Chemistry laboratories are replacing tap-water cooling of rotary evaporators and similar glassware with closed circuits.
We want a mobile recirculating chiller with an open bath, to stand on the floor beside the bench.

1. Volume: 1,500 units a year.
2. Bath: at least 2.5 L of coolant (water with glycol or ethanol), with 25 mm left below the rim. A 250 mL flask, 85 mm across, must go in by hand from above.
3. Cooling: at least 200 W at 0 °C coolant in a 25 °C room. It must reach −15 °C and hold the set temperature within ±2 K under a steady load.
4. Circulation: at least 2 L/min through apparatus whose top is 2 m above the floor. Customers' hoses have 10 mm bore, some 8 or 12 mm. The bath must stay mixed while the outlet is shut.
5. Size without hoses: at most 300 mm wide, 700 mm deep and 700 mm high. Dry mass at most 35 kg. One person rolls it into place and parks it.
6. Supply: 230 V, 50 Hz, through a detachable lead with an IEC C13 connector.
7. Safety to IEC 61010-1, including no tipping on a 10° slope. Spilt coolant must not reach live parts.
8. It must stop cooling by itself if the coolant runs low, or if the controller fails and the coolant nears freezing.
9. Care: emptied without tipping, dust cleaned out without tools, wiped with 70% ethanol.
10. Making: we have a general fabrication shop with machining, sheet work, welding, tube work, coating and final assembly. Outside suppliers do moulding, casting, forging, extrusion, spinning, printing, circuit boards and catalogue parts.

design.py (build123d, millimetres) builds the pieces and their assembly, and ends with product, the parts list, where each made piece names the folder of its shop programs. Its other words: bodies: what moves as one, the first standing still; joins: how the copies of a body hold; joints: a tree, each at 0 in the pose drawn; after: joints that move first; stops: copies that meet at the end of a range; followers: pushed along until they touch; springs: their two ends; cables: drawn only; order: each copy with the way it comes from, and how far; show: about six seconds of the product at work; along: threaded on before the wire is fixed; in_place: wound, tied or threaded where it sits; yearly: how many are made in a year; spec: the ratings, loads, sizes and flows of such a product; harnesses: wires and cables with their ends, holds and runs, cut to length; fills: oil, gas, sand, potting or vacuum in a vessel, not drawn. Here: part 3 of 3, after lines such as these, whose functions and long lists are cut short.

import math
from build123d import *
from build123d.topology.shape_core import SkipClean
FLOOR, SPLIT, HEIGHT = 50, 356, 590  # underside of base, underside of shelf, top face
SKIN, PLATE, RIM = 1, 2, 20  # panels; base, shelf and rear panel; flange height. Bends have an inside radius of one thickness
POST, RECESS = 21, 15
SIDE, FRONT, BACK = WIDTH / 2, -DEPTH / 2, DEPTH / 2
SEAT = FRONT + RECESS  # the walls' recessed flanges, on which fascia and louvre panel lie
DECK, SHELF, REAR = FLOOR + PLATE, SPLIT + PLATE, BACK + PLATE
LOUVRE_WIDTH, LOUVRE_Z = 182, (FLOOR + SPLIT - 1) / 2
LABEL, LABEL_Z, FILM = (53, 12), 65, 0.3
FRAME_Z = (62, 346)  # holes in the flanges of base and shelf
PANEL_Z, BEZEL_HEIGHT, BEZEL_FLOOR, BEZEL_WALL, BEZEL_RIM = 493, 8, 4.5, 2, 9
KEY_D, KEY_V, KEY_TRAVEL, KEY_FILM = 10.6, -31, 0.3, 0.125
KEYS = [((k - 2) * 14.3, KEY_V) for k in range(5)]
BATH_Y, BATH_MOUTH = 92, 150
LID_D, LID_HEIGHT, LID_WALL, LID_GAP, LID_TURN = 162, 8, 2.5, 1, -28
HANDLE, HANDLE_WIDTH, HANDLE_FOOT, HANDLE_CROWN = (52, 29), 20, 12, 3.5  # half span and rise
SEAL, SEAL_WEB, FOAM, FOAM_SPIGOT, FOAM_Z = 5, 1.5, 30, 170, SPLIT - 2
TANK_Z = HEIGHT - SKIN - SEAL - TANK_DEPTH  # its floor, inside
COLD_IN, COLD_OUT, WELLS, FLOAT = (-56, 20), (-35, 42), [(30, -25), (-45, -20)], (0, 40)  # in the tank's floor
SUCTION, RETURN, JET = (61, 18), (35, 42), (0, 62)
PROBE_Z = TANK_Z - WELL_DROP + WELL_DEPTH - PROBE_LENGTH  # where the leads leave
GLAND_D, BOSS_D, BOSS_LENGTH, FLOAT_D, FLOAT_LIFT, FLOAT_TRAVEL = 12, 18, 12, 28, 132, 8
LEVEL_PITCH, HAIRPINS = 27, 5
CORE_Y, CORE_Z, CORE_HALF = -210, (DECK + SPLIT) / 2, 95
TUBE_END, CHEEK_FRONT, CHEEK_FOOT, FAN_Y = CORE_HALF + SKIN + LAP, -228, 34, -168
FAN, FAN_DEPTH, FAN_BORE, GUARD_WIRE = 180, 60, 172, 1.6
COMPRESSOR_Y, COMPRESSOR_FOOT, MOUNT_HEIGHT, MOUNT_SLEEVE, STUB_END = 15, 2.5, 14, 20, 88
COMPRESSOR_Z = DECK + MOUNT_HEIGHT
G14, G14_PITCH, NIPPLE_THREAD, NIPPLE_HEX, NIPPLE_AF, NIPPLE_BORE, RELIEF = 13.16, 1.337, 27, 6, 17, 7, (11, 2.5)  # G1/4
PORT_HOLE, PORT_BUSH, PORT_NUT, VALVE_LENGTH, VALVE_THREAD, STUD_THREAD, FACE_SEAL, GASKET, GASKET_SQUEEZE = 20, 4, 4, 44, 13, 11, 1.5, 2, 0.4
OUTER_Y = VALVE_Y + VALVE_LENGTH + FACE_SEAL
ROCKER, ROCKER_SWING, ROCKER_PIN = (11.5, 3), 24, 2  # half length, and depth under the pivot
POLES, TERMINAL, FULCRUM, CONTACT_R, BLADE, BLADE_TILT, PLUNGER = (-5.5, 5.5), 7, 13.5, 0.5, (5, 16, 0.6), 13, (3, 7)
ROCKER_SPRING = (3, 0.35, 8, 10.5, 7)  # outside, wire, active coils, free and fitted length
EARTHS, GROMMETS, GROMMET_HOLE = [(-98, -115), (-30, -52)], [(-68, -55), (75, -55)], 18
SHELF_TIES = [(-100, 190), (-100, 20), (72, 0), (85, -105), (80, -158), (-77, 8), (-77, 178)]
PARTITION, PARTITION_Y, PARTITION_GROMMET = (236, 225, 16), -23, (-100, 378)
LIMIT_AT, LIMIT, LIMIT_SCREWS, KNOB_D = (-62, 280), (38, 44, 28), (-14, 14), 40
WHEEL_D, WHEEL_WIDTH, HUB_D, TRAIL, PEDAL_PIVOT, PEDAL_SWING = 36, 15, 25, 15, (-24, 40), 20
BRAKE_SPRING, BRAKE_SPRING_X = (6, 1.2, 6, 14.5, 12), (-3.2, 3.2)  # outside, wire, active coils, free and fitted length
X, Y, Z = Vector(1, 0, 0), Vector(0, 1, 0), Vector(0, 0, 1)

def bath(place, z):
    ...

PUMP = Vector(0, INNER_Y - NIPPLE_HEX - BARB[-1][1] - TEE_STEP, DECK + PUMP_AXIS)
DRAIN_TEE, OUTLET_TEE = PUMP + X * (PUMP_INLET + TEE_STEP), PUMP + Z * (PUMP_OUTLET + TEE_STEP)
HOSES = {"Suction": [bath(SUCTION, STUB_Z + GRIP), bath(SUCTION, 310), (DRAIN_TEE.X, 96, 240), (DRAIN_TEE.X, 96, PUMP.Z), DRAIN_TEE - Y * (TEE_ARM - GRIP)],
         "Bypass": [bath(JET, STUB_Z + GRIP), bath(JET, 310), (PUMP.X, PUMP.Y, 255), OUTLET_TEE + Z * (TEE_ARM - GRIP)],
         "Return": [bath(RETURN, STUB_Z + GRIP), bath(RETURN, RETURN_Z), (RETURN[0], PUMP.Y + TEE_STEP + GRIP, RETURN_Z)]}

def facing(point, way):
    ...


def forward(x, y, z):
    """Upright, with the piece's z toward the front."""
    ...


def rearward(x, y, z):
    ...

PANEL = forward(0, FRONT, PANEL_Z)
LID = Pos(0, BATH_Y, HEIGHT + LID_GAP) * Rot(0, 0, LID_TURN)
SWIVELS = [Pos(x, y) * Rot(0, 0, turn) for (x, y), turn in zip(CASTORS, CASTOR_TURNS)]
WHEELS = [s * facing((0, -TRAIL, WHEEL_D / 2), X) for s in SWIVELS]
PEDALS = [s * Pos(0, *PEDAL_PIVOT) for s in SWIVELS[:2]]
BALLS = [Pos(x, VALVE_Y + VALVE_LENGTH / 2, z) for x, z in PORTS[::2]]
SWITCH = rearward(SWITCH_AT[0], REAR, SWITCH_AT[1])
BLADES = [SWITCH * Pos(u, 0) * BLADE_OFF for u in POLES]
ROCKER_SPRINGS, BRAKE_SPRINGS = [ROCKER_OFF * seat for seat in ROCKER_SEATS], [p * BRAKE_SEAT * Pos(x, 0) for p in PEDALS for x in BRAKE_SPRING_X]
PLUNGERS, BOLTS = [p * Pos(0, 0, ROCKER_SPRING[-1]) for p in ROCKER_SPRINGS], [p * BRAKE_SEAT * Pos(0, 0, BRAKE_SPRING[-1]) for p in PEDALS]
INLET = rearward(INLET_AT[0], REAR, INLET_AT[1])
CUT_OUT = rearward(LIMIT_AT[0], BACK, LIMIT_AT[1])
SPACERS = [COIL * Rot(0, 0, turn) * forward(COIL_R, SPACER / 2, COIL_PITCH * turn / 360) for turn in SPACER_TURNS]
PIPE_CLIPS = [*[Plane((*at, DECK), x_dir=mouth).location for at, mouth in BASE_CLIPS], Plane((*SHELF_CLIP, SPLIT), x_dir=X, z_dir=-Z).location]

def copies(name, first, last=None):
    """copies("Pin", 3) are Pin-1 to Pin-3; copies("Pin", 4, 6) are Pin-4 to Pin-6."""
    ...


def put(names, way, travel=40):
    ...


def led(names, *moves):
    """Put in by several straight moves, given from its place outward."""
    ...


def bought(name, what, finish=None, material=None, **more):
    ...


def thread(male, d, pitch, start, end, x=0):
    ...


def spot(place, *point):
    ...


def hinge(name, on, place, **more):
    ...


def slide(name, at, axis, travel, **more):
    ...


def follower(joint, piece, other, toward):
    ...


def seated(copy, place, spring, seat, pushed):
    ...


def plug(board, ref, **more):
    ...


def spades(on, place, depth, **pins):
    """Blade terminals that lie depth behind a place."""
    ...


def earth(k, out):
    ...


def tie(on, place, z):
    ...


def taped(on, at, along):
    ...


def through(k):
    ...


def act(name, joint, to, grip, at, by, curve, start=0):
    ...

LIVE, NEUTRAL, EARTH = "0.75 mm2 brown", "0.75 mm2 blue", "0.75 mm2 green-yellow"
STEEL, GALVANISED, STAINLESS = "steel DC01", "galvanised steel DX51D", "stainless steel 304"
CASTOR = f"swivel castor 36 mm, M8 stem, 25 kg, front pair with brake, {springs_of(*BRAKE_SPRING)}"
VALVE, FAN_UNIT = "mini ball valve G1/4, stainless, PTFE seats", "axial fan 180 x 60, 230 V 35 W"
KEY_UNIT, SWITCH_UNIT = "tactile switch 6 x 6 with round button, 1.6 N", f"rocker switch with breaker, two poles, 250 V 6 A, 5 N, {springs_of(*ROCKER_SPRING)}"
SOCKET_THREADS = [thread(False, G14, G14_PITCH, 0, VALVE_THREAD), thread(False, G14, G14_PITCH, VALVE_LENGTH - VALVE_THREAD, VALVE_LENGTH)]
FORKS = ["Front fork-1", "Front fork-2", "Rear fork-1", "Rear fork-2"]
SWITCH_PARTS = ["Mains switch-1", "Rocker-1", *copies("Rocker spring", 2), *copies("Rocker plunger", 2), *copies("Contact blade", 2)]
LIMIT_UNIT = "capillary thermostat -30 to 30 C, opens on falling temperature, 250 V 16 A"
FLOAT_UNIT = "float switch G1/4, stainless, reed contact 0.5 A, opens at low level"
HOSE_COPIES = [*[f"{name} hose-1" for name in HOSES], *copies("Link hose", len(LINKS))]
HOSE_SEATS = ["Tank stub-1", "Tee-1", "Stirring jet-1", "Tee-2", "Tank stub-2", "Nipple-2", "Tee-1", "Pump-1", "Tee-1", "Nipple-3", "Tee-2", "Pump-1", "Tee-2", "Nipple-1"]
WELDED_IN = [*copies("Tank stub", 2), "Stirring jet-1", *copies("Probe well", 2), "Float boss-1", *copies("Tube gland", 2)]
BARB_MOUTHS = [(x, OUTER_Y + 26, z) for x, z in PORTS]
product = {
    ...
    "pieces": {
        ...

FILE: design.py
        **bought("Mount bolt", "ISO4017 M6x35"), **bought("Mount nut", "ISO7040 M6"), **bought("Mount washer", "large washer 6.4 x 18 x 1.6", "zinc steel", "mild steel S235"),
        **bought("Drier", "spun copper filter-drier 19 x 80, 1/4 in to capillary", "copper", "copper"),
        **bought("Accumulator", "spun copper suction accumulator 25 x 110, 3/8 in", "copper", "copper"),
        **{k: v for n, d in (("Drier", "19"), ("Capillary", "2"), ("Suction", "3/8 in")) for k, v in bought(f"{n} clip", f"stand-off pipe clip {d}", "black plastic", "PA6").items()},
        **bought("Air baffle", "self-adhesive EPDM foam strip 20 x 25", "black foam", "foam"), **bought("Partition strip", "self-adhesive EPDM foam strip 20 x 10", "black foam", "foam"),
        **bought("Fan frame", FAN_UNIT, "black paint", "aluminium A380", grams=1100), **bought("Fan rotor", FAN_UNIT, "black plastic", "PBT-GF30", grams=300),
        **bought("Pump", "magnet-drive centrifugal pump 230 V 25 W, 11 L/min, 3.5 m, PPS head for -30 to 80 C, with thermal protector", "black plastic", "PPS-GF40", grams=1600),
        **{k: v for n in (*HOSES, "Link") for k, v in bought(f"{n} hose", "silicone hose 10 x 16", "#e8e4dc rubber", "silicone").items()},
        **{k: v for n in ("Pump", "Return") for k, v in bought(f"{n} lagging", "self-adhesive foam tape 3 x 50, three layers", "black foam", "foam").items()},
        **bought("Tee", "barbed tee for hose of 10 bore", "white plastic", "PVDF"),
        **bought("Rim seal", "clip-on EPDM edge seal for 1 mm sheet, with an 8 mm sponge bulb, joined to a ring", "black rubber", "rubber EPDM"),
        **bought("Tube gland", "weld-in compression fitting for 8 mm tube, bored through", "stainless steel", "stainless steel 316"),
        **bought("Float boss", "weld socket G1/4", "stainless steel", STAINLESS, threads=[thread(False, G14, G14_PITCH, 0, BOSS_LENGTH)]),
        **bought("Float switch", FLOAT_UNIT, "stainless steel", STAINLESS, grams=50, threads=[thread(True, G14, G14_PITCH, FACE_SEAL, FACE_SEAL - STUD_THREAD)]),
        **bought("Float", FLOAT_UNIT, "stainless steel", STAINLESS, grams=9),
        **bought("Cut-out", LIMIT_UNIT, "zinc steel", "mild steel S235", grams=60, threads=[thread(False, 4, 0.7, 0, -7, u) for u in LIMIT_SCREWS]),
        **bought("Cut-out spindle", LIMIT_UNIT, "zinc steel", "mild steel S235"), **bought("Cut-out knob", "push-on thermostat knob 40 for a 6 mm spindle", "black plastic", "ABS"),
        **bought("Cut-out phial", "sensing phial 4 x 40 and sleeve, on the thermostat's capillary", "copper", "copper"),
        **bought("Line wrap", "self-adhesive foam tape 3 x 50, two layers", "black foam", "foam"),
        **bought("User hose", "silicone hose 10 x 14", "#e8e4dc rubber", "silicone", prop=True),
        **bought("Hose clip", "worm-drive hose clip 12-20", "stainless steel", STAINLESS),
        **bought("Valve body", VALVE, "stainless steel", "stainless steel 316", threads=SOCKET_THREADS), **bought("Valve handle", VALVE, "black plastic", "stainless steel 316", grams=20),  # steel ball, plastic lever
        **bought("Return socket", "hexagon socket G1/4", "stainless steel", "stainless steel 316", threads=SOCKET_THREADS),
        **bought("Bulkhead nut", "lock nut G1/4", "stainless steel", "stainless steel 316", threads=[thread(False, G14, G14_PITCH, 0, PORT_NUT)]),
        **bought("Port bush", "insulating shoulder washer 13.5 x 28 x 4", "white plastic", "PA6"), **bought("Port gasket", "flat gasket 8 x 12.5 x 2", "black rubber", "rubber EPDM"),
        **bought("Sealing washer", "sealing washer G1/4, 13.3 x 18 x 1.5", "white plastic", "PTFE"),
        # the barbs unscrew, for those that suit hose of 8 or 12 bore
        **bought("Hose barb", "hose barb G1/4 x 10", "stainless steel", "stainless steel 316", threads=[thread(True, G14, G14_PITCH, 0, STUD_THREAD)]),
        **bought("Probe", "Pt100 temperature probe 4 x 80, three leads", "stainless steel", STAINLESS),
        **bought("LCD", "segment LCD module with driver and blue backlight, 5 V 0.15 W", "#4a5fd0 plastic", "soda-lime glass", grams=35),
        **bought("Key switch", KEY_UNIT, "black plastic", "PA6"), **bought("Key plunger", KEY_UNIT, "#3f56c4 plastic", "PA6"),
        **bought("Mains inlet", "IEC C14 mains inlet with fuse T6.3 A, 250 V", "black plastic", "PA6-GF30 V0"),
        **bought("Mains switch", SWITCH_UNIT, "black plastic", "PA6 V0"), **bought("Rocker", SWITCH_UNIT, "green plastic", "PC V0"),
        **bought("Rocker spring", SWITCH_UNIT, "steel", "spring steel"), **bought("Rocker plunger", SWITCH_UNIT, "white plastic", "PA6 V0"), **bought("Contact blade", SWITCH_UNIT, "brass", "brass C260"),
        **bought("Grommet", "rubber cable grommet 18 x 12", "black rubber", "rubber EPDM"), **bought("Partition grommet", "rubber cable grommet 18 x 12 for 1 mm sheet", "black rubber", "rubber EPDM"),
        **bought("Magnet", "deep pot magnet 6 x 15 with M3 stud, 10 N", "zinc steel", "mild steel S235", threads=[thread(True, 3, 0.5, 0, -8)]),
        **bought("Castor stem", CASTOR, "zinc steel", "mild steel S235", threads=[thread(True, 8, 1.25, FLOOR, FLOOR + 14)]),
        **bought("Front fork", CASTOR, "zinc steel", "mild steel S235"), **bought("Rear fork", CASTOR, "zinc steel", "mild steel S235"),
        **bought("Wheel hub", CASTOR, "black plastic", "PP"), **bought("Tyre", CASTOR, "#e0641e plastic", "TPU"), **bought("Brake pedal", CASTOR, "#ea6a22 plastic", "PA6"),
        **bought("Brake spring", CASTOR, "steel", "spring steel"), **bought("Brake bolt", CASTOR, "zinc steel", "mild steel S235"),  # bolt and catch are case-hardened
        **{f"{n} screw": {"bought": "TAPPING 3.5x9.5"} for n in ("Front", "Back", "Rear panel", "Vent", "Cheek", "Shroud", "Hood", "Partition", "Tray", "Clip")},
        **bought("Top screw", "TAPPING 2.9x6.5", "stainless steel", STAINLESS), **bought("Bezel screw", "TAPPING 2.2x6.5"), **bought("Display screw", "TAPPING 2.2x6.5"),
        **bought("Handle screw", "TAPPING 2.9x9.5", "stainless steel", STAINLESS), **bought("Inlet screw", "TAPPING 2.9x9.5"), **bought("Pump screw", "ISO7045 M4x12"), **bought("Cut-out screw", "ISO7045 M4x6"),
        **bought("Fan screw", "ISO4762 M5x70"), **bought("Fan nut", "ISO7040 M5"), **bought("Fan guard", "wire finger guard for a 180 mm fan", "chrome", "mild steel S235"),
        **bought("Weld bush", "weld stud 6 x 14 with inside thread M3", "copper", "mild steel S235", threads=[thread(False, 3, 0.5, 4, RECESS - SKIN)]), **bought("Fascia screw", "ISO7045 M3x6"),
        **bought("Standoff", "STANDOFF M3x12"), **bought("Board screw", "ISO7045 M3x6"), **bought("Earth stud", "STUD M4x16"), **bought("Vent pin", "STUD M4x8"),
        **bought("Earth nut", "ISO4032 M4"), **{f"{n} nut": {"bought": "ISO10511 M4"} for n in ("Tag", "Pump")}, **bought("Magnet nut", "ISO10511 M3"), **bought("Castor nut", "ISO7040 M8"),
    },
    "bodies": {
        "frame": ["Base-1"], "lid": ["Lid-1", "Handle-1", *copies("Handle screw", 2)], "louvres": ["Louvre panel-1", "Label-1"], "filter": ["Filter frame-1", "Filter mesh-1"],
        "rocker": ["Rocker-1", *copies("Rocker spring", 2)], "fan": ["Fan rotor-1"], "outlet valve": ["Valve handle-1"], "drain valve": ["Valve handle-2"], "hose": ["User hose-1"],
        "float": ["Float-1"], "cut-out": ["Cut-out spindle-1", "Cut-out knob-1"], **{f"key {k}": [f"Key plunger-{k}"] for k in range(1, 6)},
        **{f"swivel {k}": [fork] for k, fork in enumerate(FORKS, 1)},
        **{f"wheel {k}": [f"Wheel hub-{k}", f"Tyre-{k}"] for k in range(1, 5)},
        **{f"brake {k}": [f"Brake pedal-{k}", *copies("Brake spring", 2 * k - 1, 2 * k)] for k in (1, 2)},
        **{f"{body} {k}": [f"{piece}-{k}"] for body, piece in (("bolt", "Brake bolt"), ("plunger", "Rocker plunger"), ("blade", "Contact blade")) for k in (1, 2)},
    },
    "joins": [
        ["Label-1", "Louvre panel-1", "glue"], ["Overlay-1", "Bezel-1", "glue"], ["Key film-1", "Overlay-1", "glue"],
        ["Air baffle-1", "Base-1", "glue"], ["Air baffle-2", "Shelf-1", "glue"], ["Partition strip-1", "Partition-1", "glue"],
        ["Filter frame-1", "Filter mesh-1", "overmould"], ["Insulation-1", "Tank-1", "overmould"], ["Cut-out knob-1", "Cut-out spindle-1", "press"],
        *[[part, "Display board-1", "solder"] for part in ("LCD-1", *copies("Key switch", 5))],
        *[[part, "Shelf-1", "press"] for part in copies("Earth stud", 2) + copies("Standoff", 4) + copies("Vent pin", 4)], ["Earth stud-3", "Rear panel-1", "press"],  # self-clinching
        ["Mains switch-1", "Rear panel-1", "snap"],
        *[[part, "Tank-1", "weld"] for part in WELDED_IN], ["Return pipe-1", "Tank stub-2", "weld"],  # TIG
        *[[gland, "Evaporator-1", "crimp"] for gland in copies("Tube gland", 2)],  # the nut swages the ferrule on, so no heat reaches the nickel
        *[[spacer, "Evaporator-1", "snap"] for spacer in copies("Coil spacer", len(SPACERS))],
        ["Drier clip-1", "Drier-1", "snap"], ["Suction clip-1", "Suction trap-1", "snap"], ["Suction clip-2", "Suction line-1", "snap"],
        *[[clip, "Capillary-1", "snap"] for clip in copies("Capillary clip", 2)],
        *[[bush, "Fascia-1", "weld"] for bush in copies("Weld bush", 4)],  # by capacitor discharge, which leaves the face unmarked
        ["Probe-1", "Probe well-1", "glue"], ["Cut-out phial-1", "Probe well-2", "glue"],  # in heat-conducting silicone
        *[[tube, part, "crimp"] for tube in copies("Hairpin", HAIRPINS) for part in ("Fin pack-1", "Cheek-1", "Cheek-2")],  # the tubes are expanded from inside
        # the joints below that say solder are silver-brazed by torch
        *[[f"Return bend-{k}", f"Hairpin-{k + up}", "solder"] for k in range(1, HAIRPINS) for up in (0, 1)],
        *[[f"{a}-1", f"{b}-1", "solder"] for a, b in (("Compressor", "Discharge line"), ("Hairpin", "Liquid line"), ("Liquid line", "Drier"), ("Drier", "Capillary"),
                                                    ("Capillary", "Reducer"), ("Reducer", "Evaporator"), ("Evaporator", "Suction trap"), ("Suction trap", "Accumulator"),
                                                    ("Accumulator", "Suction line"), ("Suction line", "Compressor"), ("Charging tube", "Compressor"))],
        ["Discharge line-1", f"Hairpin-{HAIRPINS}", "solder"],
        *[[HOSE_COPIES[k // 2], part, "clamp"] for k, seat in enumerate(HOSE_SEATS) for part in (seat, f"Hose clip-{k + 1}")],
    ],
    "joints": [
        slide("lid", LID.position, Z, 60, loose=True),  # it also turns where it lies
        slide("louvres", (0, FRONT, LOUVRE_Z), -Y, 60, loose=True, holds_by=["Magnet-2", "Louvre panel-1"]),  # both magnets hold it, and the cones carry its weight
        slide("filter", (0, SEAT, CORE_Z), -Y, 30, loose=True, after={"louvres": 60}),
        slide("hose", BARB_MOUTHS[0], Y, 25, loose=True, holds_by=["User hose-1", "Hose barb-1"]),
        slide("float", bath(FLOAT, TANK_Z + FLOAT_LIFT), -Z, FLOAT_TRAVEL, holds_by="load"),  # it sinks before the coil is bare, and both relays drop
        hinge("cut-out", "frame", CUT_OUT, range=[-135, 135], holds_by=["Cut-out spindle-1", "Cut-out-1"]),  # set just above the freezing point of the liquid
        *[slide(f"key {k}", spot(PANEL, u, v), Y, KEY_TRAVEL, holds_by=[f"Key plunger-{k}", f"Key switch-{k}"]) for k, (u, v) in enumerate(KEYS, 1)],  # the film dishes with it
        hinge("rocker", "frame", facing(SWITCH.position, X), range=[0, ROCKER_SWING], holds_by=["Rocker plunger-1", "Contact blade-1"]),
        *[slide(f"plunger {k}", p.position, -p.z_axis.direction, 1.3, on="rocker") for k, p in enumerate(PLUNGERS, 1)],
        *[hinge(f"blade {k}", "frame", p * Rot(0, 90, 0), range=[0, 2 * BLADE_TILT]) for k, p in enumerate(BLADES, 1)],
        hinge("fan", "frame", rearward(0, FAN_Y, CORE_Z)),
        *[hinge(name, "frame", BALLS[k], range=[0, 90], holds_by=[f"Valve handle-{k + 1}", f"Valve body-{k + 1}"]) for k, name in enumerate(("outlet valve", "drain valve"))],
        *[hinge(f"swivel {k}", "frame", place) for k, place in enumerate(SWIVELS, 1)],
        *[hinge(f"wheel {k}", f"swivel {k}", place) for k, place in enumerate(WHEELS, 1)],
        *[hinge(f"brake {k}", f"swivel {k}", place * Rot(0, 90, 0), range=[0, PEDAL_SWING], holds_by=[f"Brake bolt-{k}", f"Front fork-{k}"]) for k, place in enumerate(PEDALS, 1)],
        *[slide(f"bolt {k}", p.position, -p.z_axis.direction, 1, on=f"brake {k}") for k, p in enumerate(BOLTS, 1)],
    ],
    "stops": [*[{"joint": "rocker", "at": at, "between": ["Rocker-1", "Mains switch-1"]} for at in (0, ROCKER_SWING)],
              *[{"joint": f"brake {k}", "at": at, "between": [f"Brake pedal-{k}", f"{other}-{k}"]} for k in (1, 2) for at, other in ((0, "Front fork"), (PEDAL_SWING, "Tyre"))]],
    "followers": [*follower("bolt", "Brake bolt", "Front fork", -1), *follower("plunger", "Rocker plunger", "Contact blade", -1), *follower("blade", "Contact blade", "Rocker plunger", 1)],
    "springs": [*[seated(f"Brake spring-{k + 1}", p, BRAKE_SPRING, f"brake {k // 2 + 1}", f"bolt {k // 2 + 1}") for k, p in enumerate(BRAKE_SPRINGS)],
                *[seated(f"Rocker spring-{k}", p, ROCKER_SPRING, "rocker", f"plunger {k}") for k, p in enumerate(ROCKER_SPRINGS, 1)]],
    "cables": [{"d": 1.5, "finish": "copper", "through": [["frame", bath(WELLS[1], PROBE_Z), -Z], ["frame", (-77, 125, 305), Y],  # the cut-out's capillary
                                                          ["frame", spot(CUT_OUT, 15, 18, -LIMIT[2]), Y]]}],
    "order": [
        {"group": "condenser", "steps": [
            {"put": ["Fin pack-1"]}, put("Cheek-1", X), put("Cheek-2", -X), put(copies("Hairpin", HAIRPINS), -X, 220), put(copies("Return bend", HAIRPINS - 1), X),
            {"group": "fan", "steps": [{"put": ["Shroud-1"]}, put(["Fan frame-1", "Fan rotor-1"], Y), put("Fan guard-1", Y),
                                       put(copies("Fan screw", 4), Y, 80), put(copies("Fan nut", 4), -Y)]},
            put("@fan", Y), put(copies("Shroud screw", 2), -X), put(copies("Shroud screw", 3, 4), X)]},
        {"put": ["Base-1"]},
        *[put([f"Castor stem-{k}", fork, f"Wheel hub-{k}", f"Tyre-{k}", *[f"Brake pedal-{k}", f"Brake bolt-{k}", *copies("Brake spring", 2 * k - 1, 2 * k)] * (k < 3)], -Z) for k, fork in enumerate(FORKS, 1)],
        put(copies("Castor nut", 4), Z), put("Magnet-1", -Y), put("Magnet nut-1", Y),
        put("@condenser", Z), put(copies("Cheek screw", 4), -Z),
        {"group": "compressor", "steps": [{"put": ["Compressor-1"]}, put(copies("Rubber mount", 4), -Z), put(copies("Mount sleeve", 4), -Z)]}, put("@compressor", Z, 320),
        *[led(copies("Mount washer", k, k + 1), Z * 15, X * s * 100) for k, s in ((1, -1), (3, 1))], put(copies("Mount bolt", 4), -Z), put(copies("Mount nut", 4), Z, 20),
        put(["Discharge line-1", "Liquid line-1"], X), put("Drier-1", -X),
        {"group": "cold lines", "steps": [{"put": ["Capillary-1"]}, put(["Accumulator-1", "Reducer-1"], Z, 120), put("Suction line-1", Z), put("Suction trap-1", -Z, 100)]},
        put("@cold lines", -X, 200), put("Charging tube-1", -X),
        {"group": "shelf", "steps": [{"put": ["Shelf-1"]}, put(copies("Earth stud", 2) + copies("Standoff", 4), -Z), put(copies("Vent pin", 4), Z), put(copies("Earth nut", 2), Z),
                                     put(copies("Grommet", 2), Z), put("Magnet-2", -Y), put("Magnet nut-2", Y)]},
        put("@shelf", Z), put(copies("Cheek screw", 5, 8), Z), put("Right wall-1", X, 80), put("Left wall-1", -X, 80),
        put(copies("Guide cone", 4), -Y), put(copies("Front screw", 4), -Y), put(copies("Back screw", 4), Y), put("Suction clip-2", -X), put("Clip screw-5", Z),
        {"group": "return", "steps": [{"put": ["Return pipe-1"]}, put("Tank stub-2", -Z)]},
        {"group": "coil", "steps": [{"put": ["Evaporator-1"]}, *[put(f"Coil spacer-{k}", p.x_axis.direction) for k, p in enumerate(SPACERS, 1)]]},
        {"group": "bath", "steps": [
            {"put": ["Tank-1"]}, put(["Tank stub-1", "Stirring jet-1", *copies("Probe well", 2), "Float boss-1"], -Z, 50), put(copies("Tube gland", 2), Z, 200), put("@return", Z, 270),
            put("@coil", Z, 430), put("Sealing washer-4", Z, 200), put(["Float switch-1", "Float-1"], Z, 240),  # into the passivated tank, which is then tried for leaks
            put("Insulation-1", -Z, 430), put(["Probe-1", "Cut-out phial-1"], -Z, 90)]},
        put("@bath", Z, 430),  # the circuit is brazed, charged and shut before foam, clips and pump go in
        led("Air baffle-1", Y * 22, Z * 20, -X * 230), led("Air baffle-2", Y * 22, -Z * 5, -X * 230),
        led("Drier clip-1", Y * 32, X * 45, Z * 25, X * 60), led(copies("Capillary clip", 2), -X * 20, Z * 20, -X * 40), led("Suction clip-1", PIPE_CLIPS[3].x_axis.direction * -30, Z * 20, Y * 110),
        put(copies("Clip screw", 4), -Z), led("Drip tray-1", Z * 36, -X * 7, Y * 150), put(copies("Tray screw", 2), -Z), {"put": ["Line wrap-1"], "in_place": "wound"},
        led("Pump-1", Z * 22, X * 35, Y * 120), led(["Pump nut-1", "Pump nut-3"], Z * 2, -X * 55, Z * 16, -X * 60), led(["Pump nut-2", "Pump nut-4"], Z * 18, Y * 60), put(copies("Pump screw", 4), -Z),
        put("Link hose-1", X, 120), led("Tee-1", X * 25, -Y * 25, X * 70), led("Link hose-3", Z * 25, Y * 110), led("Tee-2", Z * 25, Y * 110), put(["Link hose-2", "Link hose-4"], Y, 70),
        {"group": "rear", "steps": [
            {"put": ["Rear panel-1"]}, put("Earth stud-3", Y), put("Earth nut-3", -Y), put(copies("Port bush", 3), -Y), put(copies("Nipple", 3), -Y),
            put(copies("Port bush", 4, 6), Y), put(copies("Bulkhead nut", 3), Y), put(copies("Port gasket", 3), Y),  # the nuts are tightened once the valves stand upright
            *[put([f"Valve body-{k}", f"Valve handle-{k}"], Y) for k in (1, 2)], put("Return socket-1", Y), put(copies("Sealing washer", 3), Y), put(copies("Hose barb", 3), Y),
            put("Mains inlet-1", Y), put(copies("Inlet screw", 2), Y), put(SWITCH_PARTS, Y), put("Drip hood-1", Y), put(copies("Hood screw", 2), Y),
            put(["Cut-out-1", "Cut-out spindle-1"], -Y), put(copies("Cut-out screw", 2), Y), put("Cut-out knob-1", Y)]},
        put("@rear", Y), put(copies("Rear panel screw", 6), Y),
        # each hose gets its clips before its ends are pushed on
        {"put": HOSE_COPIES[:len(HOSES)], "in_place": "threaded"}, *[{"put": copies("Hose clip", 2 * k + 1, 2 * k + 2), "along": hose} for k, hose in enumerate(HOSE_COPIES)],
        {"put": ["Pump lagging-1", "Return lagging-1"], "in_place": "wound"},
        {"group": "partition", "steps": [{"put": ["Partition-1"]}, put(["Partition grommet-1", "Partition strip-1"], -Y)]}, put("@partition", Z, 240), put(copies("Partition screw", 2), Z),
        put("Power board-1", Z), put(copies("Board screw", 4), Z), put(copies("Tag nut", 2), Z), put("Tag nut-3", -Y, 15),
        {"group": "display", "steps": [{"put": ["Display board-1"]}, put("LCD-1", -Y), *[put([f"Key switch-{k}", f"Key plunger-{k}"], -Y) for k in range(1, 6)]]},
        {"group": "fascia", "steps": [{"put": ["Fascia-1"]}, put(copies("Weld bush", 4), Y), put("Bezel-1", -Y), put(copies("Bezel screw", 4), Y), put("@display", Y), put(copies("Display screw", 4), Y), put("Overlay-1", -Y), put("Key film-1", -Y)]},
        put("@fascia", -Y), put(copies("Fascia screw", 4), Y),
        led("Vent panel-1", -Z * 7, X * 40), led("Vent panel-2", -Z * 7, -X * 40), put(copies("Vent screw", 4), -Z),
        {"group": "top", "steps": [{"put": ["Top-1"]}, {"put": ["Rim seal-1"], "in_place": "opened"}]}, put("@top", Z), put(copies("Top screw", 2), -X), put(copies("Top screw", 3, 4), X),
        {"group": "filter", "steps": [{"put": ["Filter mesh-1"]}, put("Filter frame-1", -Y)]}, put("@filter", -Y), put("Louvre panel-1", -Y), put("Label-1", -Y),
        {"group": "lid", "steps": [{"put": ["Lid-1"]}, put("Handle-1", Z), put(copies("Handle screw", 2), -Z)]}, put("@lid", Z),
        put("User hose-1", Y),
    ],
    "show": [{"move": {"brake 1": PEDAL_SWING, "brake 2": PEDAL_SWING}, "seconds": 0.5}, {"move": {"lid": 60}, "seconds": 1}, {"move": {"lid": 0}, "seconds": 1},
             {"move": {"rocker": ROCKER_SWING, "outlet valve": 90}, "seconds": 0.7}, {"move": {"key 1": KEY_TRAVEL}, "seconds": 0.2}, {"move": {"key 1": 0}, "light": True, "seconds": 0.3},
             {"move": {"fan": -2160}, "seconds": 2.5, "steady": True}],
    "fills": [{"in": "Tank-1", "of": "water", "litres": 3}],

    "harnesses": [
        {"name": "Mains", "after": "Board screw-4",
         "ends": {"inlet": spades("Mains inlet-1", INLET, 18, L=(-7, -2), N=(7, -2), PE=(0, 8)),
                  "switch": spades("Mains switch-1", SWITCH, 18, L1=(POLES[0], -TERMINAL), N1=(POLES[1], -TERMINAL), L2=(POLES[0], TERMINAL), N2=(POLES[1], TERMINAL)),
                  "board": plug("Power", "J1", keyed="lead lengths"), "earth": earth(1, Y), "panel": earth(3, -X)},
         "holds": {"rear": {"at": (-85, 200, 420), "along": -Z}, "t1": tie("Shelf-1", SHELF_TIES[0], SHELF + 3), "t2": tie("Shelf-1", SHELF_TIES[1], SHELF + 3),
                   "foam": taped("Insulation-1", (-110.5, BATH_Y, 370), Y), "front": {"at": (-96, -55, 372), "along": -Y}},
         "runs": [["switch", 125, "rear"], ["inlet", 55, "rear", 75, "t1"], {"via": ["t1", 102, "foam", 76, "t2"], "cover": "sleeve"},
                  {"via": ["t2", 82, *[(PARTITION_GROMMET[0], PARTITION_Y + s, PARTITION_GROMMET[1]) for s in (8, -8)], "front"], "dressed": True},
                  ["front", 85, "board"], ["front", 55, "earth"], ["rear", 70, "panel"]],
         "wires": [["L_IN", "inlet.L", "switch.L1", LIVE, 2.2], ["N_IN", "inlet.N", "switch.N1", NEUTRAL, 2.2], ["L", "switch.L2", "board.1", LIVE, 2.2],
                   ["N", "switch.N2", "board.2", NEUTRAL, 2.2], ["PE", "inlet.PE", "earth.1", EARTH], ["PE", "inlet.PE", "panel.1", EARTH]]},
        {"name": "Motors", "after": "Board screw-4",
         "ends": {"cool": plug("Power", "J2", keyed="lead lengths"), "air": plug("Power", "J3", keyed="lead lengths"),
                  "flow": plug("Power", "J4", keyed="lead lengths", fitted_in_place=True), "earth": earth(2, -X),
                  "fan": spades("Fan frame-1", forward(-FAN / 2 + 10, FAN_Y, CORE_Z + FAN / 2 - 28), FAN_DEPTH, L=(-4, 0), N=(4, 0), PE=(-4, -8)),
                  "compressor": spades("Compressor-1", facing((0, COMPRESSOR_Y - 100, COMPRESSOR_Z + 45), X), 28, L=(0, -7), N=(0, 0), PE=(0, 7)),  # under its cover
                  "limit": spades("Cut-out-1", CUT_OUT, LIMIT[2], C=(-8, 0), NC=(0, 0), PE=(8, 0)),
                  "pump": {"on": "Pump-1", "by": "lead", "at": PUMP + (-90, 0, 35), "out": Z, "row": X, "pitch": 3}},
         "holds": {"above": {"at": (*GROMMETS[0], 385), "along": -Z}, "below": {"at": (*GROMMETS[0], 335), "along": -Z},
                   "t1": tie("Shelf-1", SHELF_TIES[5], SPLIT - 4), "t2": tie("Shelf-1", SHELF_TIES[6], SPLIT - 4), "foam": taped("Insulation-1", (-77, BATH_Y, FOAM_Z - 4), Y),
                   "guard": {"tie": "Fan guard-1", "at": (-77, FAN_Y + FAN_DEPTH + 4.5, CORE_Z), "along": -Z}, "wrap": taped("Line wrap-1", (-96, 143.5, 260), -Z)},
         "runs": [["cool", 85, "above"], ["air", 105, "above"], ["flow", 135, "above"], ["earth", 40, "above"], {"via": ["above", 51, *through(0)[::-1], "below"], "dressed": True},
                  *[{"via": run, "cover": "sleeve"} for run in (["below", 100, "fan"], ["below", 150, (-62, -75, 260), "guard", 125, "compressor"],
                                                                ["below", 70, "t1", 85, "foam", 87, "t2"], ["t2", 140, "wrap", 130, "pump"])], ["t2", 95, "limit"]],
         "wires": [["COOL", "cool.1", "limit.C", LIVE, 1.8], ["COOL_SAFE", "limit.NC", "compressor.L", LIVE, 1.8], ["PE", "earth.1", "limit.PE", EARTH],
                   ["N", "cool.2", "compressor.N", NEUTRAL, 1.8], ["PE", "earth.1", "compressor.PE", EARTH],
                   ["COOL", "air.1", "fan.L", LIVE, 0.2], ["N", "air.2", "fan.N", NEUTRAL, 0.2], ["PE", "earth.1", "fan.PE", EARTH],
                   ["PUMP", "flow.1", "pump.1", LIVE, 0.2], ["N", "flow.2", "pump.2", NEUTRAL, 0.2], ["PE", "earth.1", "pump.3", EARTH]]},
        {"name": "Control", "after": "Fascia screw-4", "ends": {"power": plug("Power", "J5"), "display": plug("Display", "J1")},
         "runs": [{"via": ["power", 150, "display"], "cover": "ties"}],
         "wires": [[net, f"power.{k}", f"display.{k}", f"AWG24 {colour}", 0.1] for k, (net, colour) in enumerate((("+5V", "red"), ("GND", "black"), ("COOL_ON", "white"), ("PUMP_ON", "yellow"), ("LEVEL", "grey")), 1)]},
        {"name": "Probe", "after": "Fascia screw-4",
         "ends": {"probe": {"on": "Probe-1", "by": "lead", "at": bath(WELLS[0], PROBE_Z), "out": -Z, "row": X, "pitch": 1.3}, "display": plug("Display", "J2"),
                  "float": {"on": "Float switch-1", "by": "lead", "at": bath(FLOAT, PROBE_Z), "out": -Z, "row": X, "pitch": 1.3}, "level": plug("Power", "J6")},
         "holds": {"t1": tie("Shelf-1", SHELF_TIES[2], SPLIT - 2), "t2": tie("Shelf-1", SHELF_TIES[3], SHELF + 3), "t3": tie("Shelf-1", SHELF_TIES[4], SHELF + 3),
                   "foam": taped("Insulation-1", (12, 60, FOAM_Z - 1.5), Y)},
         "runs": [*[{"via": run, "cover": "white sleeve"} for run in (["probe", 95, "t1"], ["float", 90, "foam", 92, "t1"], ["t2", 54, "t3", 175, "display"], ["t2", 88, "level"])],
                  {"via": ["t1", 131, *through(1), "t2"], "cover": "white sleeve", "dressed": True}],
         "wires": [*[[net, f"probe.{k}", f"display.{k}", f"AWG26 PTFE {colour}", 0.005] for k, (net, colour) in enumerate((("FORCE", "red"), ("RTD+", "red"), ("RTD-", "white")), 1)],
                   *[[net, f"float.{k}", f"level.{k}", "AWG26 PTFE black", 0.16] for k, net in enumerate(("+5V", "LEVEL"), 1)]]},
    ],
    "spec": {
        "size": [258, None, 628], "grams": 30000, "volts": 230, "watts": 360, "range_c": [-20, 30], "meets": ["water", "ethanol"], "mates": [["Return socket-1", "G1/4"]],
        "wetted": ["Tank-1", *WELDED_IN, "Return pipe-1", "Evaporator-1", *copies("Coil spacer", 3), "Float switch-1", "Float-1", "Pump-1", *HOSE_COPIES, *copies("Tee", 2), *copies("Nipple", 3),
                   *copies("Port gasket", 3), *copies("Sealing washer", 4), *copies("Hose barb", 3), *copies("Valve body", 2), *copies("Valve handle", 2), "Return socket-1", "Lid-1", "Rim seal-1"],
        "flows": [{"of": "water", "bar": 0.35, "in": bath(SUCTION, TANK_Z - 5), "out": BARB_MOUTHS[0], "open": {"outlet valve": 90}, "shut": {"outlet valve": 0}, "bore": NIPPLE_BORE},
                  {"of": "water", "bar": 0.35, "in": BARB_MOUTHS[1], "out": bath(RETURN, TANK_Z + 100), "bore": NIPPLE_BORE},
                  {"of": "water", "bar": 0.05, "in": bath(SUCTION, TANK_Z - 5), "out": BARB_MOUTHS[2], "open": {"drain valve": 90}, "shut": {"drain valve": 0}, "bore": NIPPLE_BORE}],
        "acts": [act("castor brake on", "brake 1", PEDAL_SWING, "Brake pedal-1", spot(PEDALS[0], 0, -24, 3.5), [*copies("Brake spring", 2), ["Brake bolt-1", "Front fork-1"]],
                     [[0, 47], [6, 41], [10, 6], [14, -21], [19.5, -24], [PEDAL_SWING, 30]]),
                 act("hose on barb", "hose", 0, "User hose-1", (OUTLET_TEE.X, OUTER_Y + 50, OUTLET_TEE.Z), [["User hose-1", "Hose barb-1"]], [[25, 0], [19, 5], [12, 40], [4, 80], [0, 95]], 25),
                 act("lift", "lid", 60, "Handle-1", spot(LID, 0, 0, LID_HEIGHT + HANDLE[1] - 1), [], [[0, 0.7], [60, 0.7]]),
                 act("mains on", "rocker", ROCKER_SWING, "Rocker-1", spot(SWITCH, 0, 9, 6), [*copies("Rocker spring", 2), *[[f"Rocker plunger-{k}", f"Contact blade-{k}"] for k in (1, 2)]],
                     [[0, 5], [8, 3.6], [12, 0.8], [16, -1.8], [23, -2.6], [ROCKER_SWING, 3]]),
                 act("key press", "key 1", KEY_TRAVEL, "Key plunger-1", spot(PANEL, *KEYS[0], BEZEL_FLOOR + FILM), ["bought snap dome"], [[0, 0.3], [0.15, 2.2], [0.22, 1.7], [KEY_TRAVEL, 3]]),  # through the film
                 *[act(f"{name} open", name, 90, f"Valve handle-{k + 1}", spot(BALLS[k], 28, 0, 20), ["bought valve's seats"], [[0, 14], [10, 10], [85, 10], [90, 14]])
                   for k, name in enumerate(("outlet valve", "drain valve"))],
                 act("louvre panel off", "louvres", 60, "Louvre panel-1", (25, FRONT + 2 * SKIN, FLOOR), copies("Magnet", 2), [[0, 20], [1, 7], [4, 2], [60, 0.5]]),
                 act("filter out", "filter", 30, "Filter frame-1", (35, SEAT - 8, FRAME_Z[1] - 2), [], [[0, 0.1], [30, 0.1]])]},
}
